**Background**

A state-owned shipyard group employs welders and fitters who work under deck plates with raised arms for much of a shift. Shoulder complaints are a main cause of lost days. The group will tender for a wearable, passive shoulder support exoskeleton vest for both arms. Vests are kept in a pool and shared between shifts. About 400 a year are needed.

**Goals**

- Support each arm with 4.9 kg at the upper-arm cuff when the arm is level. The wearer can turn this down to 1.5 kg or less, without steps and without tools.
- Keep the support force off the neck and shoulders.
- Let each arm move from hanging to 130° of lift, and 40° out to the side when raised.
- Never push an arm down. A hanging arm may feel no more than 20 N at the cuff.
- Let one person put the vest on and take it off alone, with any stored force held safely meanwhile.

**Constraints**

- Wearers are 165 to 190 cm tall, with upper arms 280 to 320 mm round over the jacket.
- Mass: 2.85 kg.
- Nothing on the back may stand more than 120 mm behind the waist, because the work is in narrow bays.
- No batteries, charging or air supply.
- Use is indoors and outdoors, from -20 to 40 °C, among welding spatter and grinding dust.
- Life: 500,000 full lifts of each arm at the highest support.
- Protective covers on the frame must open without tools for inspection.

The designer's answer:

**What the arm asks for**

The cuff sits 166 mm from the lift axis. A support of 4.9 kg there is 48 N, or 8.0 N m. The bar and cuff weigh down with about 0.3 N m more, so the lift joint must give 8.3 N m with a level arm. I design the structure for 9 N m.

The 48 N has to end somewhere other than the shoulders, so it goes to the hips. It acts 157 mm in front of the hip joint and tips the frame forward. The lift axis is 435 mm above that joint, so the wearer steadies the frame with 48 x 157 / 435 = 17 N.

**A spring that is also the upright**

A coil spring beside the shoulder would itself be lighter than a leaf. It still needs a housing near the head and a stiff upright to the hip, which does not give when the trunk bends.

I use a strung bow on each side instead. A leaf spring stands on a rod at the hip and arches behind the back to the shoulder. The arm lever hangs from its tip, and a cord runs from the leaf's foot to the lever's tail. Lowering the arm bends the leaf, and raising it returns the work. The cord's pull closes inside the bow, so the hip rod carries only about 60 N of support and weight, and the 17 N.

**Two thin leaves, not one thick one**

With a hanging arm at the top setting I expect 440 N in the cord, about 100 mm in front of the crown: 44 N m. Leaf and helper are each 2 mm thick, and 50 and 38 mm wide at the crown. That gives (50 + 38) x 2² / 6 = 59 mm³ and about 750 MPa. One 50 mm leaf of equal stiffness would be 2.4 mm thick and carry some 20 % more stress.

Both are hard stainless spring steel 301, laser-cut, rolled to the same free bow of 22°, stress-relieved and peened. Equal thickness and bow make them share the stress. The helper's tongues slide in slots in the end caps, so the leaves can move over each other.

**Setting the force by the lever arm**

Changing the cord's tension would make the wearer work against the whole spring. I move the cord's anchor along the lever's tail instead, from 6 to 34 mm above the lift axis. With a level arm the cord then passes 8 to 33 mm behind the axis. About 250 N at 33 mm gives the 8.3 N m.

An M5 x 0.8 screw moves a bronze carriage through the 28 mm in 35 turns. Its lead angle of 3.3° is well under the friction angle, so it holds itself. Even at 440 N it needs about 0.23 N m, or 14 N on the 16.5 mm crank, before the drag of the carriage and of the screw's head. It is wound with the arm raised, where the pull is lower.

**Keeping the cord from going over centre**

At the top setting a straight cord would pass 5 mm in front of the lift axis when the arm hangs, and would push the arm backward. Ending the travel near 16 mm would avoid this, but costs more than half the support.

An 8 mm stud, 12 mm from the axis, catches the cord instead and holds it about 6.5 mm behind. The price is a steady push on a hanging arm: 440 N x 6.5 mm / 166 mm = 17 N.

**Joints that follow the shoulder**

- **Lift:** an 8 mm stainless 420 pin in two lined bushes. The cord pulls 23.6 mm outside the lever's inner face, so the pin sees 440 x 23.6 / 49.5 = 210 MPa. A lever let go may strike its stop with 45 N m, or 3.4 kN at 13.3 mm radius. A hardened 8 mm dowel takes this against a TPU buffer at the top. The blow also bends the lift pin with 3.4 kN x 7 mm = 24 N m, or 480 MPa for a moment, which is to be tested.
- **Swivel:** a 6 mm pin along the leaf's tip opens through 92°, though the cord meets the lever at about 85°. The cord runs 32 mm outboard of it and holds it shut, by an estimated 3 N m with a level arm and 5 to 8 N m with a hanging one.
- **Side hinge:** because of that, sideways reach comes from a second hinge in the lever, which opens 50° and which the cord does not load.
- **Hip:** a 16 mm ball between acetal halves leans 20° every way. Past about 14° the rod presses belt and straps aside.

**Fitting a pool of wearers**

Hip to shoulder is about 0.29 of body height, so 25 cm of stature asks for 72 mm. The frame slides 60 mm on its rod in 15 mm steps, held by an index plunger. The rod leans by 25°, so this gives 54 mm of height. How high the belt is worn must give the rest. At the highest setting the 6 x 18 mm rod bends with 6.7 N m at the index hole just below the block: 6.7 / 71 mm³ = 94 MPa in 6061-T6.

The cuff slides 8 mm between two notches, 158 and 166 mm from the lift axis. Its shell is an open cradle of 66 mm radius. An arm 320 mm round with 7.3 mm of pad needs 58 mm, and pad and strap close the rest.

**Making 400 a year**

Blocks, levers and hangers are milled aluminium, with 7075-T6 where bending is highest. Posts, pins and cord caps are turned. Rods, covers and plates are laser-cut, and bent where needed.

The arm housing is moulded in PA6-GF30. It has thin walls and many ribs, and 800 a year justify a tool. Its windows run out toward its base with 1° of draft, and its side walls have 3°. Only the latch screws' holes are drilled afterwards. Pads are die-cut foam and leather. Straps are aramid webbing, which does not melt, so they are cut cold and their ends sealed with glue.

Buckles, bushes, plungers, press studs and screws are bought. So is the cord, 3 mm aramid in a chafe cover. It breaks at 4 kN, nine times its load. Its eyes are spliced round thimbles that turn on their posts, so it does not bend over an edge there. The stud still bends it by about 17° whenever the arm hangs at the top setting.

**Assembly and service**

Pads, levers and cuffs are built on the bench. The leaves are clamped slack, then bowed in a guarded fixture while the cord's eyes go on. The frames join the belt at the ball sockets, and the leather sleeves are wrapped round afterwards. Five press studs open each sleeve. Changing a cord or leaf needs the fixture, so that is workshop work.

**Check against the brief**

- **4.9 kg a side:** not shown yet with the cuff at 166 mm. The estimated 250 N at 33 mm only just gives the 8.3 N m, and leaves 2 % thinner would lose about 6 % of it. The carbon-fibre leaves must bring a margin, within the 20 N on a hanging arm. At 158 mm the same torque carries 5.2 kg. The cuff has no notches further out, as the torque stays at 8.0 N m and would carry only 4.1 kg at 198 mm. A longer tail to make up for this would bow the leaves further and bring the push on a hanging arm to its limit.
- **Down to 1.5 kg, stepless, no tools:** met, at about 1 kg.
- **Force off neck and shoulders:** met for the support itself, which goes to the hip pads. The straps can still pull on the shoulders with the 17 N a side that steadies the frame. The group has yet to be asked whether it allows this.
- **Lift 0 to 130°:** met, with stops at -20° and 130°. With the arm high, turning the side hinge inward brings its socket against the pivot housing.
- **40° sideways, arm raised:** met, 50°. With a hanging arm the cord can brush the arm housing, which must be cut back there.
- **Never pushes down:** not shown. At the lowest setting the straightening leaf adds about 20° to the upper stop's 130°, so the arm can rise to about 150°. There the cord is still behind the axis, though by only a millimetre or two, which may not outweigh the 0.3 N m x sin 150° = 0.15 N m of bar and cuff. The upper stop must come earlier, or the carriage's travel must end above 6 mm. At the highest setting the leaf adds more, but the cord is well behind. A stop 20° later would let the arm rise past about 160°, where the lowest setting may pull it down slightly.
- **Hanging arm under 20 N:** about 17 N, or 18 N with the cuff fully in at 158 mm. To be tested.
- **Dressing alone:** missed. A shock-cord loop on the hip pad hooks each lever down with about 80 N, where 13 N is needed. This is to be tested. The lever has no lock or damper, so it must be parked before the cuff is opened. A catch in the lift joint must keep the lever from rising, at any height, whenever the cuff is open or off. How the cuff sets and frees this catch, and how strong it must be, have to be worked out.
- **Stature and arm girth:** to be tested on wearers, as the cuff has only 8 mm of slide.
- **2.85 kg:** missed. I estimate 3.26 kg, of which the steel leaves are 0.83 kg. Carbon-fibre leaves, with diagonal layers against the cord's twist, must save 0.41 kg plus what the other changes add; their clamping, twist and life have to be worked out.
- **120 mm behind the waist:** 77 mm with the arm at 45°, and 90 mm at the highest frame setting. A hanging arm deepens the bow, so this is to be tested.
- **No supply:** met.
- **-20 to 40 °C and spatter:** missed. Leather covers the leaves, and the exposed straps are aramid, as spatter would melt polyester webbing. The cold, and what sunlight does to the aramid, are to be tested. Buckles and the upper cord are exposed too, and need leather flaps. The cut of these flaps, their fastening and their room beside the moving arm have to be worked out. The cord's flap must hang clear of it, as 1 mm of leather at the stud would add 440 N x 1 mm / 158 mm = 2.8 N to the 18 N on a hanging arm. Grinding dust can enter the lever's window and stick to the greased lead screw, which needs a wiper.
- **500,000 lifts:** to be tested. The leaves' margin at their clamps is small, which the carbon-fibre leaves must better. The cord bends over a stud less than three times its own thickness; if it frays there, the stud needs a turning sleeve.
- **Covers open without tools:** met for the leather sleeves, but missed for the small cover on each lever and the guard over each hip rod, which are screwed on. A fastening opened by hand must replace the lever cover's screws, as flat as they are to pass the hanger, and as firm, since the carriage bears on this cover. It has to be worked out, and so has the guard's, which must still hold the rod in its block.
- **400 a year:** the processes chosen suit about eight vests a week, but their hours are still to be added up.

**Still to be drawn**

The model that follows does not yet have the catch in the lift joint, the carbon-fibre leaves, the leather flaps over cord and buckles, the lead screw's wiper, the changed stop or carriage travel, the cut-back arm housing, or the hand-opened fastenings of the lever's cover and the rod guard. Release waits for all of them.

design.py (build123d, millimetres) builds the pieces and their assembly, and ends with product, the parts list, where each made piece names the folder of its shop programs. Its other words: bodies: what moves as one, the first standing still; joins: how the copies of a body hold; joints: a tree, each at 0 in the pose drawn; stops: copies that meet at the end of a range; loops: pins that close a linkage; couples: gears, screws, belts and cables; springs: their two ends; order: each copy with the way it comes from, and how far; show: about six seconds of the product at work; stands: false if it is held, hung or bolted down; along: threaded on before the wire is fixed; slings: cloth or cord fast to two bodies; bends: pressed aside as the other moves; carries: the load of its use; yearly: how many are made in a year; spec: the ratings, loads, sizes and flows of such a product; tools: tool points with their payload; tolerances: datums, sizes and fits that matter, by piece. Part 1 of 4:

FILE: design.py
"""Passive shoulder support exoskeleton, welding version. Each side is a strung bow: a leaf spring stands on a
rod at the hip, the arm lever hangs from its tip, and a cord from its foot pulls on the lever's tail.
x is the wearer's front and -y the right. Handed pieces are drawn for the right side and mirrored."""
from functools import cache
from math import atan2, cos, degrees, radians, sin, tan

from build123d import *


# Skeleton, as (x, z) seen from the right
FRAME_Y = 170  # from the wearer's middle to each frame
HIP = (-83, 50)  # centre of the hip ball
PIVOT = (-92, 485)  # lift axis
ROD_LEAN = 25
TIP_SLOPE = 39
ARM_KINK = 37  # between the lever's tail and the arm bar
ELEVATION = {"right": 45, "left": 25}  # of the upper arms
SIDE_SWING = 12  # the side hinge stands open by this
CUFF_TURN = 9

# Ranges
HIP_TILT, HIP_IN, HIP_OUT = 20, 20, 20  # the rod presses the soft pad and band aside as it leans
HIP_TURN = (-60, 20)  # out and in: the whole bow turns as the arm sweeps sideways; past 30 its sleeve presses on the shoulder pad
SWIVEL = (0, 92)  # the cord holds the hanger on its stop at 0, with 3 N m at a level arm and 5 to 8 at a hanging one; it folds outward
LIFT = (-20, 130)  # between the hinge's stops; the straightening leaf adds over 20 more, and behind 0 the cuff leans on the frame
SIDE_HINGE = (-15, 50)  # the cord does not load it; with the hip's turn it lets the arm reach sideways while the swivel stays shut
CUFF_SLIDE = (-8, 0)  # further out the lever would carry less than 4.9 kg
CUFF_SWIVEL = 20

# Holes for screws
CLEAR = {3: 3.4, 4: 4.5}
SINK = {3: 6.8, 4: 9}  # for ISO 10642 heads
TAP_DRILL = {3: 2.5, 4: 3.3, 5: 4.2, 6: 5, 8: 7}
PITCH = {3: 0.5, 4: 0.7, 5: 0.8, 6: 1, 8: 1}

# Hip seat
BALL_D, BALL_NECK, BALL_PLAY = 16, 7, 0.1
SHANK_D, SHANK = 12, (14.5, 33)
SHANK_PINS, SHANK_PIN_D = (22.5, 29), 3
SOCKET_X, SOCKET_W, SOCKET_R = (-11, 12), 41, 4
SOCKET_BASE_T, SOCKET_CAP_T = 12.5, 12
SOCKET_SCREWS = [(5, -14), (5, 14)]
SOCKET_SEAT, SOCKET_BORE = 6.5, 8  # of the screw heads
SPIGOT_D, SPIGOT_L, SPIGOT_HOLE = 7.5, 3.3, 8  # through belt and pad, so that the screws clamp nothing soft
BACKING = (39, 12, 2.5)  # the whole foam lies between it and the hip
BACKING_RIVETS, BACKING_RIVET_HOLE, BACKING_HEAD_HOLE = [(SOCKET_SCREWS[0][0], y) for y in (-4.5, 4.5)], 2.6, 5  # they fix it to the stiffener; their heads lie in the cover
BAND_TAPE_AT, BAND_TAPE = -44, (32, 50, 1.5)  # hook and loop under the band's front end
BAND_SEAM = (44, 18)  # its rear end, from the hip pad's

# Hip rod; lengths along its slanted part count from the knee
ROD_T, ROD_SLOT, ROD_W, ROD_FOOT_W = 6, 6.3, 18, 12
ROD_FOOT, ROD_KNEE, ROD_BEND = 18.5, 52, 33
ROD_TAPER, ROD_L = (26, 46), 210  # at the lowest height its top stays clear of the fully bowed leaf
HEIGHT_STEP, HEIGHT_RANGE = 15, 30
INDEX_D, ROD_STOP_D = 4.2, 4
ROD_END_PIN_AT, ROD_END_PIN_D, ROD_END_PIN_PROUD = ROD_L - 5, 3, 2.5  # it stands out of the rod's front, and ends the travel in the glide's slot

# Lower block
BLOCK_AT = 122
BLOCK_L, BLOCK_W, BLOCK_R = 70, 50, 5
BLOCK_Z = (-6.2, 7.5)
ROD_PLAY = 0.25
BLOCK_SCREWS = [(x, y) for x in (8, 45) for y in (-16.5, 16.5)]
PLUNGER_AT = 20
POST_BOSS_R, POST_SEAT, POST_VENT, POST_GRIP = 10, 14, 8, 0.03  # the cord post is pressed into a reamed seat in a boss of the wall
CORD_REACH = 48  # the post brings the cord's foot out to within 8 mm of the plane of its upper eye, clear of the hanging arm
CORD_POST_D, CORD_POST_NECK, CORD_POST_TAPER = 13, 10, (3, 26)
GLIDE_T, GLIDE_EAR_AT, GLIDE_EAR, GLIDE_SLOT_W = 3, 33, (13, 45), 4.2
GUARD_T, GUARD_L, GUARD_W = 1.5, 140, 18

# Leaf spring, helper leaf and their caps. Both leaves are strip 1.4310 +C1500 (EN 10151) with rounded edges, stress-relieved and peened.
LEAF_W, LEAF_T, HELPER_T = 44, 2, 2
LEAF_FREE = 22  # both are rolled to this bow, and so share the load evenly
CROWN_W, HELPER_W, CROWN, CROWN_TAPER = 50, 38, (215, 280), (95, 375)  # both are widest along this part, and the leaf stays so up to its tip
HELPER_TONGUE, HELPER_SLIDE = (12, 12), (1, 3.5)  # length and width in each cap, and room to slide in the lower and the tip cap
HELPER_CORNER = 3
LEAF_BACK = -206  # x of the bow's crown
LEAF_BENDS = (230, 190)  # as strung
LEAF_END = (-135.5, 553)  # where it enters the tip block
LEAF_TAIL = 11  # it ends so far beyond the tip block's middle
CAP_T, CAP_LIP, CAP_EDGE, CAP_POCKET = 4, 1.3, 1, 2.8
LOWER_CAP_T, LOWER_CAP_WINDOW = 4.5, (3, 37, 38)  # it is solid across its upper screws, where the twisted leaf pries it

# Tip block and shoulder swivel
TIP_L, TIP_T, TIP_HEEL, TIP_THICK_AT = 52, 8.5, 6.5, 8  # it is thickest outboard, where it bends most
TIP_SCREWS = [(x, y) for x in (-15, 15) for y in (-6, 6)]
RELIEF_X, RELIEF_SKEW, RELIEF_DEEP = (BLOCK_W / 2, -30), 16, 1  # the cord twists the leaf as it bends it, so its seat falls back toward the inboard edge
SWIVEL_AT = (49, -8)  # as near to the cord's line as the lever's tail allows
SWIVEL_PIN_D, SWIVEL_PIN_L, SWIVEL_BUSH_D = 6, 50, 8
LUG_END, LUG_LOW, LUG_GAP = 55, -23.5, 32.6
LUG_R = 4.5  # the lead screw's head swings over the upper corner as the swivel opens
ROOF_AT, ROOF_Z = 36, (-0.75, 2.5)  # the bridge between the lugs
SWIVEL_STOP_D, SWIVEL_STOP_DROP = 4, 11  # the pin lies behind the hanger's leg
SWIVEL_LOCKS = [(SWIVEL_AT[0], -21), (SWIVEL_AT[0], 21)]  # set screws on the pin
BUTTON_D, BUTTON_H = 6, 3.8

# Hanger and pivot housing
HANGER_W, HANGER_T = 30, 5
KNUCKLE_R, KNUCKLE_ROOT = 7, 4.2  # its closed eye, and the fillet from eye to leg
HANGER_KINK = 21  # under the swivel axis
HANGER_END = 19  # above the lift axis
PIVOT_R, PIVOT_T, PIVOT_EDGE = 21, 16, 2
PIVOT_L, PIVOT_END_W, PIVOT_END_T = 41, 35, 10
PIVOT_BACK_D, HUB_D, HUB_L = 41, 18, 18
HANGER_SCREWS = [(x, y) for x in (24.5, 34) for y in (-8.5, 8.5)]
LIFT_PIN_D, LIFT_BUSH_D, BUSH_FLANGE = 8, 10, 1
LIFT_STOP_R, LIFT_STOP_D, LIFT_STOP_L = 13.3, 8, 24  # a lever that is let go at the top setting strikes with up to 45 N m
LIFT_STOP_SEAT, LIFT_STOP_DEEP = 7.97, 11.5
GROOVE_W, GROOVE_DEEP, GROOVE_END = 10.6, 12.5, 36  # the centres of its ends lie so many degrees from the hanger
BUFFER_W, BUFFER_T, BUFFER_GRIP = 8, 12, 0.4
END_PLAY, END_THREAD, LEAD_IN = 0.2, 8.5, 0.3

# Lever: y runs up the tail, and u along the arm
LEVER_T, TAIL_L, LEVER_EDGE = 16, 66, 2
TAIL_FRONT, TAIL_HEEL = 8, -22
TAIL_REAR = [(-17, 38, 8.5), (-19.5, 32, 8)]  # above this step the folded crank lies against it
SCREW_X, SCREW_Z = -6, 8.25  # axis of the lead screw
ARM_W, ARM_DROP = 35, -6
WEDGE_U, SHOULDER_U, HINGE_U = 6, 15.5, 22
TONGUE_W, TONGUE_R = 15, 6
HINGE_PIN_D, HINGE_BUSH_D, SMALL_BUSH_D = 6, 8, 7
ANCHOR, ANCHOR_RANGE = 20, (6, 34)  # the cord's anchor up the tail: 1 to 5 kg at the cuff of a level arm; the carriage's runners end its travel
CORD_STOP = (3.5, -11.5)  # the cord of a lowered arm lies against this stud, and so never goes over centre
CORD_STOP_D, CORD_STOP_Z, CORD_STOP_RIM = 8, (12, 27, 28.5), 10  # its barrel; its shoulder, rim and top over the lever's inner face; its rim
CORD_STOP_FOOT, CORD_STOP_SEAT, CORD_STOP_FACE = 6, 10, 9  # its foot is pressed so deep into a reamed hole with a spot face
WAY_W, WAY_Z, WAY_Y = 13.2, (3.5, 13), (6.8, 62)  # the carriage's way
COVER_T, COVER_Y, COVER_THREAD = 2, (6.8, 61.5), 7.5  # it floors the whole way
COVER_LEDGE = (-23, 48)  # its rear edge and top: it lies behind the folded grip, and keeps the crank from swinging in toward the tip block
COVER_SCREWS = [(SCREW_X + x, y) for x, y in ((-10, 12), (-10, 29), (10, 13), (10, 55))]
CARRIAGE_X, BOSS_D, BOSS_TOP, POST_D, POST_PLAY = (1, 27), 10, 11.25, 8, 0.04
BOSS_END, BOSS_UNDER = 11, 8.85  # the boss overhangs the nut, and so carries the cord's post in over the lift pin's head
WINDOW_END, WINDOW_EDGE, CHANNEL = 51.2, 0.8, (-12.5, -5.5, -10)  # the window's upper end and chamfer; the sides and the end of the sunk strip below it
LEVER_SEAM_U, LEVER_SEAM_V, LEVER_SEAM_W, LEVER_SEAM_Z = 8, (-13, 11), 1.5, 14.2
LEVER_SPOT, LEVER_SPOT_D = (7, 3), 2.5
NUT_END, CARRIAGE_FORK = 12, 6.6  # beyond the nut two runners take the cord's tilt; they and the thread are greased
EYE_D, EYE_T, EYE_ROOT, EYE_GROOVE = 18, 6, 13, 4  # a thimble under each cap
CORD_CAP_D, CORD_CAP_T, CORD_CAP_THREAD = 19, 3, 6.5
HEAD_D, HEAD_H, FOLD_AT, FOLD_PIN_D = 10, 8.5, 5, 2.5
COLLAR_D, COLLAR_BORE, COLLAR_SLOT, COLLAR_FLOOR = 18, HEAD_D + 0.2, 6.6, 1.8
COLLAR_BACK, FOLD_PIN_L = 2.5, (COLLAR_D + HEAD_D) / 2  # the collar ends so far inboard of its axis, and so passes the tip block with the swivel open
CRANK_T, CRANK_SLOT, CRANK_THROW, CRANK_LEG = 6, 6.2, 16.5, 21
GRIP_D, GRIP_L, GRIP_SEAT, GRIP_THREAD, GRIP_BORES = 7.5, 15, 10, 7, (3.2, 5.7)
CORD_D, CORD_SWELL, THROAT = 3, 3.8, (10, 17, 24)  # the sleeve over each splice: its start, where the legs meet, its end

# Bar socket and arm bar; x counts from the side hinge
BAR_SOCKET_L, BAR_SOCKET_Z, BAR_SOCKET_BEVEL = 22, (-6, 8.5), 2
BAR_EARS = (25, -2.2)  # the end and the top of the two ears beside the bar
FORK_W, TONGUE_ROOF = TONGUE_W + 2 * BUSH_FLANGE + END_PLAY, TONGUE_R + 0.3
HINGE_LOCKS = [(0, -13), (0, 13)]  # set screws on the pin
BAR_W, BAR_T, BAR_X = 20, 4, (9, 125)
BAR_SCREWS, BAR_THREAD = [(15.5, -4.5), (15.5, 4.5)], 7.1
NOTCH_STEP, NOTCH_DEEP, NOTCH_ROOT = 8, 2.5, 1

# Arm housing; x counts from its open end
HOUSING_AT = 46
HOUSING_L, HOUSING_W, HOUSING_H = 118, 38, 13
HOUSING_SIDE, HOUSING_TOP_W = 6.5, 17
NOSE_AT, NOSE_W = (82, 90), 26
FLUTE_X, FLUTE_Y, FLUTE_DEEP, FLUTE_RIB = (36, 45, 80), (10.5, 17), 0.5, 1.2  # a sunk panel in each sloping face, with a rib across it
DIMPLES, DIMPLE_D, DIMPLE_DEEP = [(8, 0), (30, 0), (66, 0), (80, 0)], 2, 0.3
TOP_SEAM, BADGE = (62.5, 63.5, 15), (87, 99, 11, 1.5)  # a cross seam and a sunk field in the top: from, to, width, corner
WALL, DRAFT, SIDE_DRAFT = 2, 1, 3
BAR_PLAY = 0.2
BASE_T = 2
HOOK_AT, HOOK_SLANT, HOOK_L, HOOK_W, HOOK_GAP = (HOUSING_L, 4), 17, 33, 13, 4.6  # the parking hook
HOUSING_SCREWS = [(x, y) for x in (22, 77) for y in (-14, 14)]
GUIDE_STAYS = (51, 63)
PEG_AT, PEG_L, PEG_W, PEG_RIB, PEG_SLOT = 41, 4, 2, 10, 4  # its slot lies in the part of the bar that the housing holds
LATCH_PIN_AT, LATCH_SCREW_AT, LATCH_Z = 10, 38, 2.6
LATCH_T, LATCH_W, LATCH_PIN_D, LATCH_HOLE = 0.5, 7, 3, 2.4
LATCH_PLAY, LATCH_LIFT, LATCH_NECK, LATCH_COLLAR_D = 0.4, 2.8, 1.1, 4  # the pin slides in the wall and in the rib beside the bar
CUFF_STUD_AT, CUFF_STUD_D, CUFF_NECK_D = 98, 10, 7
CUFF_FLANGE_D, CUFF_FLANGE_T, CUFF_PEG_R = 24, 4, 8.5
RELEASE_T, RELEASE_TRAVEL, RELEASE_X = 2, 2, (91, 114)
RELEASE_SPRING_AT, RELEASE_SPRING, RELEASE_WIRE = 109.5, (4, 12), 0.5

# Cuff; angles run from the top of the arm over its outside
CUFF_R, CUFF_RISE = 54, 22  # the pad's outside, and its axis above the bar
CUFF_PAD_W, CUFF_PAD_SPAN, CUFF_PAD_CORNER, CUFF_PAD_SHIFT = 96, (62, 366), 34, 5
CUFF_VENT, CUFF_VENT_D = (130, 38), 3  # its angle, and its distance to each side of the pad's middle
SHELL_T, SHELL_W, SHELL_TOP, CLASP_AT = 2.5, 36, 29, 20
SHELL_FACES = (90, 162, 200)  # stud and clasp, press stud, and strap lie on these
SHELL_R = 66  # of the cradle: an arm of 350 round in jacket and pad
SHELL_BEND, SHELL_TAB, SHELL_CORNER = 8, 16, 10
RIVET_AT, RIVET_D, RIVET_HOLE, RIVET_ROW = 9, 3, 3.2, (-7, 7)
CUFF_STRAP_W, CUFF_SNAP_AT, CUFF_TAB_CORNERS = 30, 13, (11, 11, 2, 2)
CUFF_STRAP_FACES = (272, 335)  # where the strap lies on the pad

# Pads: thicknesses of their layers, and their outlines
SKIN_T, LINING_T, STIFFENER_T = 0.8, 0.5, 1
STIFFENER_TOP = 82  # above it the hip pad is soft for the rod to lean into
HIP_FOAM_T, FOAM_T = 8, 6
HIP_PAD_Z, HIP_PAD_CORNERS = (4.5, 106), (16, 6, 6, 48)
HIP_PAD_PLAN = [(-134, -118), (-121, -156, 25), (68, -156, 115), (134, -62)]
PANEL_SEAM_X, PANEL_CORNERS = -18, (2, 2, *HIP_PAD_CORNERS[2:])
SHOULDER_AT, SHOULDER_SLOPE = (0, -104, 595), 15
SHOULDER_PAD_W, SHOULDER_CORNER = 46, 12
SHOULDER_PROFILE = [(-145, -176), (-153, -122, 45), (-62, 6, 60), (18, -6, 70), (90, -122, 60), (103, -175)]

# Webbing
BELT_W, BELT_T, BELT_Z = 50, 1.5, 56
BELT_FRONT, BELT_BACK, ADJUSTER_Y = 141, -141, 22
STRAP_W, STRAP_T, SEAM = 20, 1, 0.03
STRAP_LAP, STRAP_TAIL, BELT_LAP = 15, 70, 45  # sewn ends, free ends to let out, and the belt's end under the hip panel
LADDER_L, LADDER_H, LADDER_BAR, FRONT_LADDER_AT = 24, 6, 4, 29  # ladder locks in the front and back straps
SIDE_BUCKLE_AT = (-77, -152, 175)
ROD_LOOP_AT, ROD_LOOP_GAP = 76, 8
HANG_LOOP_X, HANG_LOOP_D, HANG_LOOP_R = 13, 4, 5.5
HANG_LOOP_END, HANG_LOOP_BEND = (-98, 18), 20  # its legs run in a stitched channel of the hip pad, and are tacked down here
HANG_LOOP_TOE, LOOP_SLOT_SLANT = 0.2, 2.5  # cord and channel follow the pad into its front bend
RING_STRAP_END = 64  # its foot is box-stitched through stiffener, cover and belt
RING_AT, RING_T, RING_W, RING_L, RING_DROOP = 118, 2, 41, 39, 46  # the leather tab that rings the rod
RING_NECK, RING_FOLD, RING_HOLE, RING_CORNER = 10, 4, (7, 31, 26, 3), 6
# Side-release buckles by strap width: width, thickness, length, socket, slot, bar, wall, mouth
BUCKLE = {25: (31, 8, 49, 31, 3.5, 3.2, 1.4, 6), 50: (57, 10, 78, 51, 4.6, 5, 1.8, 9)}

# Sleeve: a gusset runs up the front, over the tip and down the back, with a bound seam to each side panel
SLEEVE_T, SLEEVE_Y, SLEEVE_LEAN = 0.8, 234, 3.7
WELT, INNER_WELT = 7, 5
SLEEVE_COURSE = [(-117, 209), (-198, 436, 110), (-65, 581, 10), (-82, 614, 10), (-140, 586, 90), (-229, 425, 170), (-188, 262, 300), (-174, 187)]
FLAP_EDGE = [(-149, 180), (-160, 245, 600), (-193, 420, 200), (-174, 477, 60), (-153, 513, 40), (-147, 552)]
FLAP_LAP = [(-168, 180), (-177, 245, 300), (-214, 410, 150), (-193, 490, 100), (-155, 545)]
SLEEVE_WINDOW = [(-150, 534), (-117, 541, 6), (-88, 568, 10), (-81, 584, 6), (-95, 612)]
SLEEVE_SNAPS = [(-163, 203), (-183, 306), (-189, 331), (-197, 429), (-165, 514)]
CORD_GAP, CORD_GAP_DEEP, TETHER_SLIT = (72, 135), 19, 26  # the gap counts from the hem
POUCH_BAND, POUCH_TONGUE, POUCH_LAP = (-18, 8), 56, 8  # along the sleeve from the cord's foot
SLEEVE_PAD, SLEEVE_PADS_AT = (28, 20, 4.8), (50, 383)
SNAP_CAP, SNAP_HOLE, SNAP_GAP = 15, 3.5, 4.1

UP = (Align.CENTER, Align.CENTER, Align.MIN)
DOWN = (Align.CENTER, Align.CENTER, Align.MAX)


# ---------------------------------------------------------------- drawing aids

def polar(r, angle):
    return Vector(r * cos(radians(angle)), r * sin(radians(angle)))


def heading(way):
    return degrees(atan2(way.Y, way.X))


def spot(place, x=0, y=0, z=0):
    return (place * Pos(x, y, z)).position


def way(place, x=0, y=0, z=0):
    return spot(place, x, y, z) - place.position


def frame(origin, x, z):
    return Plane(origin=origin, x_dir=x, z_dir=z).location


class Course:
    """A line of straights and bends in a plane. A run is (length, degrees turned to the left)."""

    def __init__(self, start, angle, runs):
        self.start, self.angle = Vector(start), angle
        self.runs = [run for run in runs if run[0] > 1e-6]
        self.length = sum(length for length, _ in self.runs)

    @classmethod
    def through(cls, corners):
        """From corner to corner; a corner is (x, y) or (x, y, radius)."""
        legs = [Vector(b[:2]) - Vector(a[:2]) for a, b in zip(corners, corners[1:])]
        runs, used = [], 0
        for leg, following, corner in zip(legs, legs[1:], corners[1:]):
            turn = (heading(following) - heading(leg) + 180) % 360 - 180
            reach = corner[2] * tan(radians(abs(turn) / 2))
            runs += [(leg.length - used - reach, 0), bend(corner[2], turn)]
            used = reach
        return cls(corners[0][:2], heading(legs[0]), [*runs, (legs[-1].length - used, 0)])

    def at(self, distance, left=0):
        """The point so far along the line and so far to its left, and the heading there."""
        point, angle = self.start, self.angle
        for k, (length, turn) in enumerate(self.runs):
            step = distance if k == len(self.runs) - 1 else min(distance, length)
            swing = turn * step / length
            point += polar(2 * length / radians(turn) * sin(radians(swing / 2)) if turn else step, angle + swing / 2)
            angle, distance = angle + swing, distance - step
        return point + polar(left, angle + 90), angle

    def beside(self, left):
        return Course(self.at(0, left)[0], self.angle, [(length - left * radians(turn), turn) for length, turn in self.runs])

    def between(self, first, last):
        shares = [(min(last, done + length) - max(first, done)) / length for done, length, _ in self.spans()]
        return Course(*self.at(first), [(length * share, turn * share) for (length, turn), share in zip(self.runs, shares)])

    def spans(self):
        done = 0
        for length, turn in self.runs:
            yield done, length, turn
            done += length

    def edges(self, left):
        for start, length, turn in self.spans():
            a, middle, b = (self.at(start + length * share, left)[0] for share in (0, 0.5, 1))
            yield Edge.make_three_point_arc(a, middle, b) if turn else Edge.make_line(a, b)

    def strip(self, near, far):
        """The face between two distances to the left of the line."""
        ends = [Edge.make_line(self.at(s, near)[0], self.at(s, far)[0]) for s in (0, self.length)]
        return facing_up(Face(Wire([*self.edges(near), *self.edges(far), *ends])))


def bend(radius, turn):
    return radius * radians(abs(turn)), turn


def facing_up(face):
    return face if face.normal_at().Z > 0 else -face


def outline(*corners):
    """A closed face; a corner is (x, y) or (x, y, radius)."""
    corners = [tuple(c) for c in corners]
    points, ends, edges = [Vector(c[:2]) for c in corners], [], []
    for k, (corner, point) in enumerate(zip(corners, points)):
        back, ahead = (points[k - 1] - point).normalized(), (points[(k + 1) % len(points)] - point).normalized()
        radius, half = corner[2] if len(corner) > 2 else 0, radians(back.get_angle(ahead) / 2)
        ends.append((point + back * (radius / tan(half)), point + ahead * (radius / tan(half))))
        if radius:
            crown = point + (back + ahead).normalized() * (radius / sin(half) - radius)
            edges.append(Edge.make_three_point_arc(ends[-1][0], crown, ends[-1][1]))
    edges += [Edge.make_line(a[1], b[0]) for a, b in zip(ends, ends[1:] + ends[:1]) if (a[1] - b[0]).length > 1e-6]
    return facing_up(Face(Wire(edges)))


def symmetric(*corners):
    """A closed face from its half above the x axis."""
    return outline(*corners, *[(c[0], -c[1], *c[2:]) for c in corners[::-1] if c[1]])


def span(x0, x1, width, radius=0):
    return symmetric((x0, width / 2, radius), (x1, width / 2, radius))


def turned(*profile):
    """A piece turned about z from its half section (r, z)."""
    with BuildPart() as piece:
        with BuildSketch(Plane.XZ):
            add(outline(*profile))
        revolve(axis=Axis.Z)
    return piece.part


def blind(d, depth, drill=None, run_on=None):
    """A tapped or reamed hole down from z = 0, with the room and the point that its drill leaves."""
    r = (drill or TAP_DRILL[d]) / 2
    floor = depth + (2 * PITCH[d] if run_on is None else run_on)
    step = [(r, -depth), (r, -floor)] if floor > depth else []
    return turned((0, 0), (d / 2, 0), (d / 2, -depth), *step, (0, -floor - 0.6 * r))


class Strap:
    """A straight length of webbing laid over a row of planes. A stay is (point, normal, radius of the bend onto the
    next plane), in the middle of the webbing. It runs through the two stays named by aim, from the first to the last."""

    def __init__(self, stays, width, thick, aim=(0, -1)):
        self.width, self.thick = width, thick
        places, self.folds = [Plane(origin=stays[0][0], z_dir=stays[0][1]).location], []
        for (p, n, radius), (q, m, _) in zip(stays, stays[1:]):
            p, n, q, m = Vector(p), Vector(n).normalized(), Vector(q), Vector(m).normalized()
            axis, angle = n.cross(m).normalized(), n.get_angle(m)
            onward = axis.cross(n) * ((q - p).dot(m) / axis.cross(n).dot(m))
            ahead = onward.normalized()
            self.folds.append((p + onward - ahead * (radius * tan(radians(angle / 2))), ahead, axis, radius, angle))
            places.append(self.rolled(len(self.folds) - 1, 1) * places[-1])
        flat = [spot(place.inverse(), *stay[0]) for place, stay in zip(places, stays)]
        along = (flat[aim[1]] - flat[aim[0]]).normalized()
        start = flat[aim[0]] + along * (flat[0] - flat[aim[0]]).dot(along)
        self.length = (flat[-1] - start).dot(along)
        self.places = [place * Pos(start) * Rot(0, 0, heading(along)) for place in places]

    def rolled(self, k, share):
        root, ahead, axis, radius, angle = self.folds[k]
        centre = root + axis.cross(ahead) * radius
        return Location(tuple(centre), tuple(axis), angle * share) * Pos(-centre - ahead * (radius * radians(angle * share)))

    def crease(self, k, share, y):
        """Where, in the flat, that share of bend k crosses the line y."""
        root, ahead, _, radius, angle = self.folds[k]
        back = self.places[k].inverse()
        root, ahead = spot(back, *root), way(back, *ahead)
        return (root.dot(ahead) + radius * radians(angle * share) - y * ahead.Y) / ahead.X

    def solid(self):
        rim = [(a * self.width / 2, b * self.thick / 2) for a, b in ((-1, -1), (1, -1), (1, 1), (-1, 1))]
        first, last = ([spot(self.places[k], x, y, z) for y, z in rim] for k, x in ((0, 0), (-1, self.length)))
        rails, reached = [], first
        for k in range(len(self.folds)):
            square = abs(self.crease(k, 0, 1) - self.crease(k, 0, 0)) < 1e-6
            shares = (0, 0.5, 1) if square else [n / 8 for n in range(9)]
            lines = [[spot(self.rolled(k, s) * self.places[k], self.crease(k, s, y), y, z) for s in shares] for y, z in rim]
            rails.append([Edge.make_line(a, line[0]) for a, line in zip(reached, lines)])
            rails.append([Edge.make_three_point_arc(*line) if square else Edge.make_spline(line) for line in lines])
            reached = [line[-1] for line in lines]
        rails.append([Edge.make_line(a, b) for a, b in zip(reached, last)])
        skin = [Face.make_surface_from_curves(four[n - 1], four[n]) for four in rails for n in range(4)]
        return Solid(Shell([*skin, Face(Wire.make_polygon(first)), Face(Wire.make_polygon(last))])).fix()


def stays(place, corners, last=0):
    """Stays along corners (x, z, radius) in a place's XZ plane; last is the radius that leads on from them."""
    found = []
    for a, b in zip(corners, corners[1:]):
        found.append((spot(place, (a[0] + b[0]) / 2, 0, (a[1] + b[1]) / 2), way(place, a[1] - b[1], 0, b[0] - a[0]), b[2] if len(b) > 2 else last))
    for k in (0, -1):
        found[k] = (spot(place, corners[k][0], 0, corners[k][1]), *found[k][1:])
    return found


def backward(row, last=0):
    """The same stays, run through from the other end."""
    radii = [stay[2] for stay in row[-2::-1]] + [last]
    return [(point, normal, radius) for (point, normal, _), radius in zip(row[::-1], radii)]


def round_bar(bar, high, thick, lead, lap, ramp=None):
    """Corners of webbing that comes from -x, passes under a buckle's end at x = 0, goes round its bar and lies back on itself."""
    r, low, ramp = 1.5 * thick + 0.1, 0.1 * high - thick / 2, ramp or high
    return [(-lead, low), (bar + thick / 2, low, r), (bar + thick / 2, high - low, r), (-0.5, high - low, 2 * r),
            (-ramp, low + thick + SEAM, 2 * r), (-ramp - lap, low + thick + SEAM)]


def turned_over(point, normal, radius):
    """The stay of webbing that has been round a bar and runs back."""
    return point, -normal, radius


def webbing(strap):
    with BuildPart() as piece:
        add(strap.solid())
    return piece.part


def other_hand(piece):
    with BuildPart() as left:
        mirror(piece, about=Plane.XZ)
    return left.part


def across(place):
    """The place on the wearer's other side."""
    flip = lambda v: (v.X, -v.Y, v.Z)
    return frame(flip(place.position), flip(way(place, x=1)), flip(way(place, z=1)))


# ---------------------------------------------------------------- the right side's skeleton

FLIP = Rot(180, 0, 0)
OUTWARD = (0, -1, 0)
FRAME_PLACE = Pos(0, -FRAME_Y, 0)
ROD_PLACE = FRAME_PLACE * Pos(HIP[0], 0, HIP[1])
SOCKET_PLACE = frame(ROD_PLACE.position, (0, 0, 1), OUTWARD)
SOCKET_HOLES = [spot(SOCKET_PLACE, x, y, -SOCKET_BASE_T) for x, y in SOCKET_SCREWS]
BACKING_HOLES = [spot(SOCKET_PLACE, x, y, -SOCKET_BASE_T) for x, y in BACKING_RIVETS]
SLANT = Pos(0, 0, ROD_KNEE) * Rot(0, -90 - ROD_LEAN, 0)  # x up the rod, z to the rear
BLOCK_PLACE = ROD_PLACE * SLANT * Pos(BLOCK_AT, 0, 0)
ROD_STOP_AT = BLOCK_AT - HEIGHT_RANGE - ROD_STOP_D / 2
INDEX_HOLES = [BLOCK_AT + PLUNGER_AT + step for step in range(-HEIGHT_RANGE, HEIGHT_RANGE + 1, HEIGHT_STEP)]
POST_SEATS = [Pos(BLOCK_L - POST_BOSS_R, side * BLOCK_W / 2, BLOCK_Z[1] - POST_BOSS_R) * Rot(-side * 90, 0, 0) for side in (-1, 1)]
POST_BOSS_AT = BLOCK_L - 2 * POST_BOSS_R
CORD_STUD_PLACE = BLOCK_PLACE * POST_SEATS[0]
CORD_FOOT = spot(CORD_STUD_PLACE, z=CORD_REACH)
TIP_PLACE = FRAME_PLACE * Pos(LEAF_END[0], 0, LEAF_END[1]) * Rot(0, -TIP_SLOPE, 0) * Pos(TIP_L / 2, 0, 0) * Rot(0, 0, -90)
HANGER_PLACE = TIP_PLACE * Pos(SWIVEL_AT[0], 0, SWIVEL_AT[1])
SWIVEL_STOP = Vector(SWIVEL_AT) + Vector(KNUCKLE_R - HANGER_T - SWIVEL_STOP_D / 2, -SWIVEL_STOP_DROP)
KINK = spot(HANGER_PLACE, KNUCKLE_R, 0, -HANGER_KINK)
LIFT_AT = Vector(PIVOT[0], KINK.Y, PIVOT[1])
PIVOT_PLACE = frame(LIFT_AT, KINK - LIFT_AT, OUTWARD)
ARM = Rot(0, 0, ARM_KINK - 90) * Pos(0, ARM_DROP, 0)  # the arm's middle line, in the lever
STOP_LOW = GROOVE_END - degrees((GROOVE_W - LIFT_STOP_D) / 2 / LIFT_STOP_R)  # where the stop pin meets the groove's bare end
LIFT_STOP = polar(LIFT_STOP_R, degrees(atan2(KINK.Z - PIVOT[1], KINK.X - PIVOT[0])) + STOP_LOW + ARM_KINK - LIFT[0])
JOURNAL_L = EYE_T + 2 * BUSH_FLANGE + END_PLAY
LATCH = Pos(0, HOUSING_W / 2, 0) * Rot(SIDE_DRAFT - 90, 0, 0) * Pos(0, -LATCH_Z, 0)  # on the housing's upper wall
SHOULDER_PLACE = Pos(SHOULDER_AT) * Rot(SHOULDER_SLOPE, 0, 0)
SLEEVE_PLACE = Pos(0, -SLEEVE_Y, 0) * Rot(90 - SLEEVE_LEAN, 0, 0)
SIDE_BUCKLE_PLACE = frame(SIDE_BUCKLE_AT, (0, 0, -1), OUTWARD)
HANG_LOOP_PLACE = Pos(HANG_LOOP_END[0], HIP_PAD_PLAN[1][1] + SKIN_T + STIFFENER_T + HANG_LOOP_D / 2) * Rot(0, 0, HANG_LOOP_TOE) * Pos(-HANG_LOOP_END[0], 0)
LOOP_SLOT_PLACE = Pos(0, HIP_PAD_PLAN[1][1] + SKIN_T + STIFFENER_T + HIP_FOAM_T / 2)
BAND_PLACE = SOCKET_PLACE * Pos(BELT_Z - HIP[1], 0, 0) * Rot(0, 0, 90)
RING_STRAP_FOOT = Vector(SIDE_BUCKLE_AT[0], HIP_PAD_PLAN[1][1] + SKIN_T + STIFFENER_T + STRAP_T / 2, RING_STRAP_END)
RING_PLACE = Pos(RING_STRAP_FOOT.X - 3, RING_STRAP_FOOT.Y - STRAP_T / 2, RING_AT) * Rot(0, 0, -90)


def lever_place(elevation):
    return frame(spot(PIVOT_PLACE, z=BUSH_FLANGE + END_PLAY / 2), (1, 0, 0), OUTWARD) * Rot(0, 0, elevation - ARM_KINK)


def eye_place(elevation, anchor):
    """The cord eye on the carriage, with x toward the cord's foot."""
    centre = spot(lever_place(elevation), SCREW_X, anchor, SCREW_Z + BOSS_TOP + JOURNAL_L / 2)
    return frame(centre, (CORD_FOOT.X - centre.X, 0, CORD_FOOT.Z - centre.Z), OUTWARD)


def cord_span(elevation, anchor):
    return (eye_place(elevation, anchor).position - CORD_FOOT).length


CORD_SPAN = cord_span(ELEVATION["right"], ANCHOR)


def anchor_for(elevation):
    """The setting at which the leaf has its drawn bow with the arm at that elevation."""
    anchor = ANCHOR
    for _ in range(12):
        anchor += CORD_SPAN - cord_span(elevation, anchor)
    return anchor


# ---------------------------------------------------------------- hip seat and rod

def mouth_depth(lean):
    """How deep a socket half's mouth is, for the ball's neck to stop on its rim at that lean."""
    return BALL_NECK / 2 / cos(radians(lean)) + SOCKET_X[1] * tan(radians(lean))


def socket_mouth():
    flank = lambda x: BALL_NECK / 2 / cos(radians(HIP_TILT)) + x * tan(radians(HIP_TILT))
    return symmetric((0, flank(0)), (SOCKET_X[1] + 6, flank(SOCKET_X[1] + 6)))


def socket_half(thick, lean):
    with BuildPart() as half:
        extrude(span(*SOCKET_X, SOCKET_W, SOCKET_R), amount=thick)
        Sphere(BALL_D / 2 + BALL_PLAY, rotation=(0, 90, 0), mode=Mode.SUBTRACT)
        extrude(socket_mouth(), amount=mouth_depth(lean), mode=Mode.SUBTRACT)
        with Locations(*SOCKET_SCREWS):
            Hole(CLEAR[4] / 2)
    return half.part


def make_socket_base():
    with BuildPart() as base:
        add(socket_half(SOCKET_BASE_T, HIP_IN))
        with Locations(*[(x, y, SOCKET_BASE_T) for x, y in SOCKET_SCREWS]):
            Cylinder(SPIGOT_D / 2, SPIGOT_L, align=UP)
            Hole(CLEAR[4] / 2)
    return base.part


def make_socket_cap():
    with BuildPart() as cap:
        add(socket_half(SOCKET_CAP_T, HIP_OUT))
        with Locations(*[(x, y, SOCKET_SEAT) for x, y in SOCKET_SCREWS]):
            Cylinder(SOCKET_BORE / 2, SOCKET_CAP_T, align=UP, mode=Mode.SUBTRACT)
    return cap.part


def backing_outline():
    x, half = SOCKET_SCREWS[0][0], BACKING[1] / 2
    return span(x - half, x + half, BACKING[0], 5)


def make_backing_plate():
    with BuildPart() as plate:
        extrude(backing_outline(), amount=BACKING[2])
        with Locations(*SOCKET_SCREWS):
            Hole(4 / 2)
        with Locations(*BACKING_RIVETS):
            Hole(BACKING_RIVET_HOLE / 2)
    return plate.part


BALL_END_PROFILE = [(BALL_NECK / 2, (BALL_D ** 2 - BALL_NECK ** 2) ** 0.5 / 2), (BALL_NECK / 2, SHANK[0]), (SHANK_D / 2, SHANK[0] + 2.5),
                    (SHANK_D / 2, SHANK[1] - 0.5), (SHANK_D / 2 - 0.5, SHANK[1]), (0, SHANK[1])]


def make_ball_end():
    with BuildPart() as end:
        with BuildSketch(Plane.XZ):
            with BuildLine():
                ThreePointArc((0, -BALL_D / 2), (BALL_D / 2, 0), BALL_END_PROFILE[0])
                Polyline(*BALL_END_PROFILE, (0, -BALL_D / 2))
            make_face()
        revolve(axis=Axis.Z)
        with Locations((0, 0, ROD_FOOT)):
            Box(ROD_SLOT, SHANK_D, SHANK[1], align=UP, mode=Mode.SUBTRACT)
        with Locations(*[Pos(0, 0, z) * Rot(0, 90, 0) for z in SHANK_PINS]):
            Hole(SHANK_PIN_D / 2)
    return end.part


def rod_course():
    top = spot(SLANT, ROD_L)
    return Course.through([(0, ROD_FOOT), (0, ROD_KNEE, ROD_BEND), (top.X, top.Z)])


def rod_outline():
    return symmetric((-ROD_KNEE, ROD_FOOT_W / 2), (ROD_TAPER[0], ROD_FOOT_W / 2, 20), (ROD_TAPER[1], ROD_W / 2, 20), (ROD_L, ROD_W / 2, 3))

def make_hip_rod():
    with BuildPart() as rod:
        with BuildSketch(Plane.XZ):
            add(rod_course().strip(-ROD_T / 2, ROD_T / 2))
        extrude(amount=ROD_W, both=True)
        with BuildSketch(Plane(SLANT)):
            add(rod_outline())
        extrude(amount=ROD_KNEE, both=True, mode=Mode.INTERSECT)
        for holes, d in ((INDEX_HOLES, INDEX_D), ([ROD_STOP_AT], ROD_STOP_D)):
            with Locations(*[SLANT * Pos(x, 0, 0) * Rot(90, 0, 0) for x in holes]):
                Hole(d / 2)
        with Locations(SLANT * Pos(ROD_END_PIN_AT, 0, 0)):
            Hole(ROD_END_PIN_D / 2)
        with Locations(*[Pos(0, 0, z) * Rot(0, 90, 0) for z in SHANK_PINS]):
            Hole(SHANK_PIN_D / 2)
    return rod.part


# ---------------------------------------------------------------- leaf frame

def block_outline():
    return symmetric((0, BLOCK_W / 2, BLOCK_R), (BLOCK_L, BLOCK_W / 2))


def block_profile():
    """Seen along the cord post."""
    (front, rear), boss = BLOCK_Z, BLOCK_Z[1] - 2 * POST_BOSS_R
    return outline((0, rear), (0, front), (POST_BOSS_AT, front), (POST_BOSS_AT, boss, 2), (BLOCK_L, boss, POST_BOSS_R), (BLOCK_L, rear))


def rod_channel():
    """The rod's way through the lower block, with a pocket at each side for the glide's ears."""
    half, (long, wide) = ROD_W / 2 + ROD_PLAY, GLIDE_EAR
    a, b = GLIDE_EAR_AT - long / 2, GLIDE_EAR_AT + long / 2
    return symmetric((-10, half), (a, half), (a, wide / 2, 4.5), (b, wide / 2, 4.5), (b, half), (BLOCK_L + 10, half))


def between_screws(ends, wide, radius):
    """A cross that lies between the lower clamp's four screws."""
    (a, y), (b, _) = BLOCK_SCREWS[1::2]
    return symmetric((ends[0], y - 6, radius), (a + 6, y - 6, 2), (a + 6, wide / 2, radius), (b - 6, wide / 2, radius), (b - 6, y - 6, 2), (ends[1], y - 6, radius))


def block_window():  # for lightness
    return span(7, 24, 13, 6)


def make_lower_block():
    """Both walls are bored alike, so that one block serves both sides."""
    with BuildPart() as block:
        with BuildSketch(Plane.XZ):
            add(block_profile())
        extrude(amount=BLOCK_W / 2, both=True)
        fillet(block.edges().filter_by(Axis.Z).group_by(Axis.X)[0], BLOCK_R)
        with BuildSketch(Plane.XY.offset(ROD_T / 2 + ROD_PLAY)):
            add(rod_channel())
        extrude(amount=-BLOCK_W, mode=Mode.SUBTRACT)
        extrude(block_window(), amount=BLOCK_Z[1], mode=Mode.SUBTRACT)
        with Locations(*BLOCK_SCREWS):
            Hole(4 / 2)
        with Locations(*[Pos(PLUNGER_AT, side * BLOCK_W / 2, 0) * Rot(-side * 90, 0, 0) for side in (-1, 1)]):
            add(blind(8, (BLOCK_W - ROD_W) / 2 + 2 * PITCH[8]), mode=Mode.SUBTRACT)
        with Locations(*POST_SEATS):
            CounterSinkHole(CORD_POST_D / 2, CORD_POST_D / 2 + LEAD_IN, POST_SEAT - 0.5, counter_sink_angle=90)  # H7
            CounterBoreHole(POST_VENT / 2, CORD_POST_D / 2 - 0.1, POST_SEAT, BLOCK_W / 2)
    return block.part


CORD_SHOULDER, CORD_POST_L = CORD_REACH - JOURNAL_L / 2, CORD_REACH + JOURNAL_L / 2
# Its foot runs into the seat without a step, and stands on the seat's floor
CORD_POST_PROFILE = [(0, CORD_POST_L), (3.6, CORD_POST_L), ((POST_D - POST_PLAY) / 2, CORD_POST_L - 0.4), ((POST_D - POST_PLAY) / 2, CORD_SHOULDER),
                     (CORD_POST_NECK / 2, CORD_SHOULDER), (CORD_POST_NECK / 2, CORD_POST_TAPER[1]), ((CORD_POST_D + POST_GRIP) / 2, CORD_POST_TAPER[0]),
                     ((CORD_POST_D + POST_GRIP) / 2, 1 - POST_SEAT), (CORD_POST_D / 2 - LEAD_IN, -POST_SEAT), (0, -POST_SEAT)]


def make_cord_post():
    with BuildPart() as post:
        add(turned(*CORD_POST_PROFILE))
        with Locations((0, 0, CORD_POST_L)):
            add(blind(4, CORD_CAP_THREAD), mode=Mode.SUBTRACT)
    return post.part


def make_rod_glide():
    half, a, b = ROD_W / 2, GLIDE_EAR_AT - GLIDE_EAR[0] / 2 + ROD_PLAY, GLIDE_EAR_AT + GLIDE_EAR[0] / 2 - ROD_PLAY
    slot, stop = GLIDE_SLOT_W / 2, ROD_END_PIN_AT - ROD_END_PIN_D / 2 - BLOCK_AT - HEIGHT_RANGE
    with BuildPart() as glide:
        extrude(symmetric((0, half, 1), (a, half), (a, half + 6, 2), (b, half + 6, 2), (b, half), (BLOCK_L, half, 1), (BLOCK_L, slot, 2), (stop, slot, ROD_END_PIN_D / 2)), amount=GLIDE_T)
    return glide.part


def make_rod_guard():
    with BuildPart() as guard:
        extrude(symmetric((0, BLOCK_W / 2 - 2, BLOCK_R), (POST_BOSS_AT - 0.5, BLOCK_W / 2 - 2, 3), (POST_BOSS_AT - 0.5, GUARD_W / 2, 1), (GUARD_L, GUARD_W / 2, 8)), amount=GUARD_T)
        extrude(span(16, 37, 28, 6), amount=GUARD_T, mode=Mode.SUBTRACT)  # for lightness
        with Locations(*BLOCK_SCREWS):
            Hole(CLEAR[4] / 2)
    return guard.part


def cap_sink(thick):
    """The countersink that leaves a clamp screw's head CAP_T above the leaf."""
    return SINK[4] + 2 * (thick - CAP_T)


def leaf_cap(face, thick, slots, screws, seat=None):
    """A clamp cap; z = 0 bears on the leaf, and the helper's greased tongue slides in a blind slot. With a seat, a lip holds each edge of the leaf."""
    lip = CAP_LIP if seat else 0
    with BuildPart() as cap:
        with BuildSketch(Plane.XY.offset(-lip)):
            add(face)
        extrude(amount=lip + thick)
        chamfer(cap.edges().group_by(Axis.Z)[-1], CAP_EDGE)
        if seat:
            extrude(seat, amount=-lip, mode=Mode.SUBTRACT)
        for slot in slots:
            extrude(slot, amount=HELPER_T + END_PLAY, mode=Mode.SUBTRACT)
        with Locations(*[(x, y, thick) for x, y in screws]):
            CounterSinkHole(CLEAR[4] / 2, cap_sink(thick) / 2, counter_sink_angle=90)
    return cap.part


def lower_leaf_seat():
    return span(-14, BLOCK_L + 14, LEAF_W + 0.4)


def tip_cap_outline():
    return span(-BLOCK_W / 2, BLOCK_W / 2, TIP_L, 2)


def lower_cap_outline():
    return span(0, BLOCK_L, BLOCK_W, 2)


def lower_cap_window():  # for lightness
    (x, y), (start, end, wide) = BLOCK_SCREWS[1], LOWER_CAP_WINDOW
    return symmetric((start, y - 6, 4.2), (x + 6, y - 6, 2), (x + 6, wide / 2, 4.2), (end, wide / 2, 4.2))


def tip_cap_pockets():  # for lightness
    return [Pos(side * 15, end * 18.5) * span(-7, 7, 11, 4.2) for side in (-1, 1) for end in (-1, 1)]


def helper_slot(slide):  # x = 0 is the cap's edge
    return span(-HELPER_TONGUE[0] - slide, 8, HELPER_TONGUE[1] + 0.6, 3.2)


def lower_helper_slot():
    return Pos(BLOCK_L, 0) * helper_slot(HELPER_SLIDE[0])


def tip_helper_slots():  # at both edges, so that one cap serves both sides
    return [Rot(0, 0, angle) * Pos(TIP_L / 2, 0) * helper_slot(HELPER_SLIDE[1]) for angle in (-90, 90)]


def make_lower_cap():
    with BuildPart() as cap:
        add(leaf_cap(lower_cap_outline(), LOWER_CAP_T, [lower_helper_slot()], BLOCK_SCREWS, lower_leaf_seat()))
        extrude(lower_cap_window(), amount=LOWER_CAP_T, mode=Mode.SUBTRACT)
    return cap.part


def make_tip_cap():
    with BuildPart() as cap:
        add(leaf_cap(tip_cap_outline(), CAP_T, tip_helper_slots(), TIP_SCREWS))
        for pocket in tip_cap_pockets():
            extrude(pocket, amount=CAP_POCKET, mode=Mode.SUBTRACT)
        Hole(3 / 2)
    return cap.part


def leaf_course():
    foot = spot(BLOCK_PLACE, z=BLOCK_Z[1] + LEAF_T / 2)
    tip = spot(TIP_PLACE, y=LEAF_TAIL)
    return Course.through([(foot.X, foot.Z),
                           (LEAF_BACK, foot.Z + (foot.X - LEAF_BACK) / tan(radians(ROD_LEAN)), LEAF_BENDS[0]),
                           (LEAF_BACK, tip.Z - (tip.X - LEAF_BACK) * tan(radians(TIP_SLOPE)), LEAF_BENDS[1]),
                           (tip.X, tip.Z)])


# Each clamp in the leaf: its place, its screws, and a window for lightness
LEAF_CLAMPS = [(FRAME_PLACE.inverse() * BLOCK_PLACE * Pos(0, 0, BLOCK_Z[1]), BLOCK_SCREWS, between_screws((3, 54), 36, 4)),
               (FRAME_PLACE.inverse() * TIP_PLACE, TIP_SCREWS, Pos(0, LEAF_TAIL) * span(-10, 10, 34, 5))]
HELPER_ENDS = (BLOCK_L - HELPER_TONGUE[0], leaf_course().length - LEAF_TAIL - TIP_L / 2 + HELPER_TONGUE[0])


def leaf_holes():
    return [place * Pos(x, y, 0) for place, screws, _ in LEAF_CLAMPS for x, y in screws]


def leaf_chord():
    """The plane through the bow's chord, in which the leaves' widths are laid out."""
    foot, tip = (Vector(point.X, 0, point.Y) for point, _ in map(leaf_course().at, CROWN_TAPER))
    return Plane(origin=foot, x_dir=tip - foot, z_dir=(tip - foot).cross(Vector(0, 1, 0)))


def leaf_plan(end_width, wide_tip):
    a, b, c, d = (leaf_chord().to_local_coords(Vector(point.X, 0, point.Y)).X for point, _ in map(leaf_course().at, sorted(CROWN + CROWN_TAPER)))
    half = (CROWN_W if wide_tip else HELPER_W) / 2
    tip = [(d + 100, half)] if wide_tip else [(c, half, 150), (d, end_width / 2, 50), (d + 100, end_width / 2)]
    return symmetric((a - 100, end_width / 2), (a, end_width / 2, 50), (b, half, 150), *tip)


def bowed(course, near, far, end_width, wide_tip=False):
    """A leaf, drawn as the cord bows it."""
    with BuildPart() as leaf:
        with BuildSketch(Plane.XZ):
            add(course.strip(near, far))
        extrude(amount=CROWN_W, both=True)
        with BuildSketch(leaf_chord()):
            add(leaf_plan(end_width, wide_tip))
        extrude(amount=100, both=True, mode=Mode.INTERSECT)
    return leaf.part


def make_leaf_spring():
    with BuildPart() as leaf:
        add(bowed(leaf_course(), -LEAF_T / 2, LEAF_T / 2, LEAF_W, wide_tip=True))
        for place, _, window in LEAF_CLAMPS:
            extrude(place * window, amount=2 * LEAF_T, both=True, mode=Mode.SUBTRACT)
        with Locations(*leaf_holes()):
            Hole(CLEAR[4] / 2, 2 * LEAF_T)
    return leaf.part


def helper_course():
    return leaf_course().between(*HELPER_ENDS).beside(LEAF_T / 2)


def make_helper_leaf():  # it lies on the leaf's back, on a dry lubricant film
    with BuildPart() as helper:
        add(bowed(helper_course(), 0, HELPER_T, HELPER_TONGUE[1]))
        add(corner_cuts(helper_course(), Plane.XZ, (-HELPER_TONGUE[1] / 2, HELPER_TONGUE[1] / 2), [HELPER_CORNER] * 4), mode=Mode.SUBTRACT)
    return helper.part


def tip_profile():
    top = -LEAF_T / 2
    return outline((-BLOCK_W / 2, top), (ROOF_AT - 7, top, 11), (ROOF_AT, ROOF_Z[1], 6), (LUG_END, ROOF_Z[1], LUG_R), (LUG_END, LUG_LOW, LUG_R),
                   (LUG_END - 10, LUG_LOW, LUG_R), (ROOF_AT, -TIP_T, 11), (TIP_THICK_AT, -TIP_T, 30), (-BLOCK_W / 2, -TIP_HEEL, 1))


def knuckle_gap():
    return span(ROOF_AT, LUG_END + 10, LUG_GAP, 4.2)


def tip_windows():  # for lightness, in the inboard corners, where the block bends least
    return [Pos(0, end * 19) * span(-23, -9, 10, 4.2) for end in (-1, 1)]


def tip_reliefs():  # at both ends, so that one block serves both sides; their edges are tumbled round
    (start, end), slope, over = RELIEF_X, tan(radians(RELIEF_SKEW)), 8
    corners = [(start + over / slope, TIP_L / 2 + over), (end, TIP_L / 2 + over), (end, TIP_L / 2 - (start - end) * slope)]
    return [outline(*[(x, side * y, 3.2) for x, y in corners]) for side in (-1, 1)]


def make_tip_block():
    with BuildPart() as block:
        with BuildSketch(Plane.XZ):
            add(tip_profile())
            with Locations(SWIVEL_AT):
                Circle(SWIVEL_PIN_D / 2, mode=Mode.SUBTRACT)
            with Locations(SWIVEL_STOP):
                Circle(SWIVEL_STOP_D / 2, mode=Mode.SUBTRACT)
        extrude(amount=TIP_L / 2, both=True)
        extrude(Pos(0, 0, ROOF_Z[0]) * knuckle_gap(), amount=LUG_LOW - ROOF_Z[0], mode=Mode.SUBTRACT)
        for window in tip_windows():
            extrude(window, amount=LUG_LOW, mode=Mode.SUBTRACT)
        for relief in tip_reliefs():
            extrude(relief, amount=-LEAF_T / 2 - RELIEF_DEEP, mode=Mode.SUBTRACT)
        with Locations(*TIP_SCREWS):
            Hole(4 / 2)
        with Locations(*[(x, y, ROOF_Z[1]) for x, y in SWIVEL_LOCKS]):
            Hole(3 / 2, ROOF_Z[1] - SWIVEL_AT[1])
    return block.part


BUTTON_PROFILE = [(0, 0), (BUTTON_D / 2, 0), (BUTTON_D / 2, 1.3), (7, 1.3), (7, BUTTON_H - 0.7), (6.3, BUTTON_H), (0, BUTTON_H)]


def screwed_disc(profile, d):
    with BuildPart() as disc:
        add(turned(*profile))
        with Locations((0, 0, profile[-1][1])):
            CounterSinkHole(CLEAR[d] / 2, SINK[d] / 2, counter_sink_angle=90)
    return disc.part


def make_tether_button():
    return screwed_disc(BUTTON_PROFILE, 3)


# ---------------------------------------------------------------- hanger and lift pivot

HANGER_HOLES = [HANGER_PLACE.inverse() * PIVOT_PLACE * Pos(x, y, 0) for x, y in HANGER_SCREWS]


def hanger_section():
    """Seen along the swivel pin."""
    with BuildSketch() as section:
        Circle(KNUCKLE_R)
        with Locations((KNUCKLE_R, 0)):
            Rectangle(HANGER_T, 100, align=Align.MAX)
        fillet(vertices().sort_by_distance((0, -KNUCKLE_R))[0], KNUCKLE_ROOT)
    return facing_up(section.face())


def hanger_leg():
    pivot = HANGER_PLACE.inverse() * PIVOT_PLACE
    top, half = KNUCKLE_R + 1, HANGER_W / 2
    mitre = half * tan(atan2(way(pivot, x=1).Y, way(pivot, x=1).Z) / 2)
    rear, front = (spot(pivot, HANGER_END + 0.2, y) for y in (half, -half))
    return outline((-half, top), (-half, -HANGER_KINK + mitre, 8), (rear.Y, rear.Z, 3.5), (front.Y, front.Z, 3.5), (half, -HANGER_KINK - mitre, 30), (half, top))


def make_right_hanger():
    with BuildPart() as hanger:
        with BuildSketch(Plane.XZ):
            add(hanger_section())
        extrude(amount=2 * HANGER_W, both=True)
        with BuildSketch(Plane.YZ):
            add(hanger_leg())
        extrude(amount=2 * KNUCKLE_R, both=True, mode=Mode.INTERSECT)
        with Locations(*[Rot(side * 90, 0, 0) * Pos(0, 0, HANGER_W / 2) for side in (-1, 1)]):
            CounterSinkHole(SWIVEL_BUSH_D / 2, SWIVEL_BUSH_D / 2 + LEAD_IN, counter_sink_angle=90)  # H7 for the bushes
        with Locations(*HANGER_HOLES):
            CounterSinkHole(CLEAR[3] / 2, SINK[3] / 2, HANGER_T, counter_sink_angle=90)
    return hanger.part


def make_left_hanger():
    return other_hand(make_right_hanger())


def pivot_outline():
    return symmetric((-PIVOT_R, PIVOT_R, PIVOT_R), (8, PIVOT_R, 40), (PIVOT_L, PIVOT_END_W / 2, 2))


def hanger_seat():
    return span(HANGER_END, PIVOT_L + 10, HANGER_W + 0.3, 3.5)


def stop_arc(start, end, width):
    with BuildSketch() as arc:
        SlotArc(Edge.make_three_point_arc(*[polar(LIFT_STOP_R, angle) for angle in (start, (start + end) / 2, end)]), width)
    return facing_up(arc.face())


def stop_groove():
    return stop_arc(GROOVE_END, 360 - GROOVE_END, GROOVE_W)


def make_pivot_housing():
    with BuildPart() as housing:
        Cylinder(PIVOT_BACK_D / 2, PIVOT_T, align=DOWN)
        chamfer(housing.edges().group_by(Axis.Z)[0], PIVOT_EDGE)
        Cylinder(HUB_D / 2, HUB_L, align=DOWN)
        extrude(pivot_outline(), amount=-PIVOT_END_T)
        extrude(hanger_seat(), amount=-HANGER_T, mode=Mode.SUBTRACT)
        extrude(stop_groove(), amount=-GROOVE_DEEP, mode=Mode.SUBTRACT)
        with Locations(Location(), Pos(0, 0, -HUB_L) * FLIP):
            CounterSinkHole(LIFT_BUSH_D / 2, LIFT_BUSH_D / 2 + LEAD_IN, counter_sink_angle=90)  # H7 for the bushes
        with Locations(*HANGER_SCREWS):
            Hole(3 / 2)
    return housing.part


def make_stop_buffer():
    """A curved column in the groove's upper end, with room to bulge; its head and two nubs grip the walls. It takes 10 J in a third of its length."""
    face, end = STOP_LOW + LIFT[1] - LIFT[0], 360 - GROOVE_END
    cradle = polar(LIFT_STOP_R, face) - polar(1, face + 90)
    with BuildPart() as buffer:
        with BuildSketch(Plane.XZ):
            add(stop_arc(face, end, BUFFER_W))
            with Locations(polar(LIFT_STOP_R, end)):
                Circle((GROOVE_W + BUFFER_GRIP) / 2)
            with Locations(polar(LIFT_STOP_R, face + 45)):
                SlotOverall(GROOVE_W + BUFFER_GRIP, 2.5, rotation=face + 45)
            with Locations(cradle):
                Circle(LIFT_STOP_D / 2 + 1, mode=Mode.SUBTRACT)
            fillet(vertices().sort_by_distance(cradle)[:2], 0.5)
        extrude(amount=BUFFER_T / 2, both=True)
    return buffer.part


LIFT_PIN_L = LEVER_T + HUB_L + 2 * BUSH_FLANGE + END_PLAY
LIFT_PIN_RECESS = (3.3, 1)
# 0.03 tight in the lever, 0.04 free in the bushes
LIFT_PIN_PROFILE = [(0, -LIFT_PIN_L), (3.5, -LIFT_PIN_L), (3.98, 0.5 - LIFT_PIN_L), (3.98, -LEVER_T), (4.015, 0.5 - LEVER_T), (4.015, 0), (4.75, 0), (4.75, 0.5), (4.45, 0.8), (0, 0.8)]


def make_lift_pin():
    with BuildPart() as pin:
        add(turned(*LIFT_PIN_PROFILE))
        with Locations(Pos(0, 0, -LIFT_PIN_L) * FLIP):
            add(blind(4, END_THREAD), mode=Mode.SUBTRACT)
        with Locations((0, 0, LIFT_PIN_PROFILE[-1][1])):
            add(blind(*LIFT_PIN_RECESS, LIFT_PIN_RECESS[0], 0), mode=Mode.SUBTRACT)
    return pin.part
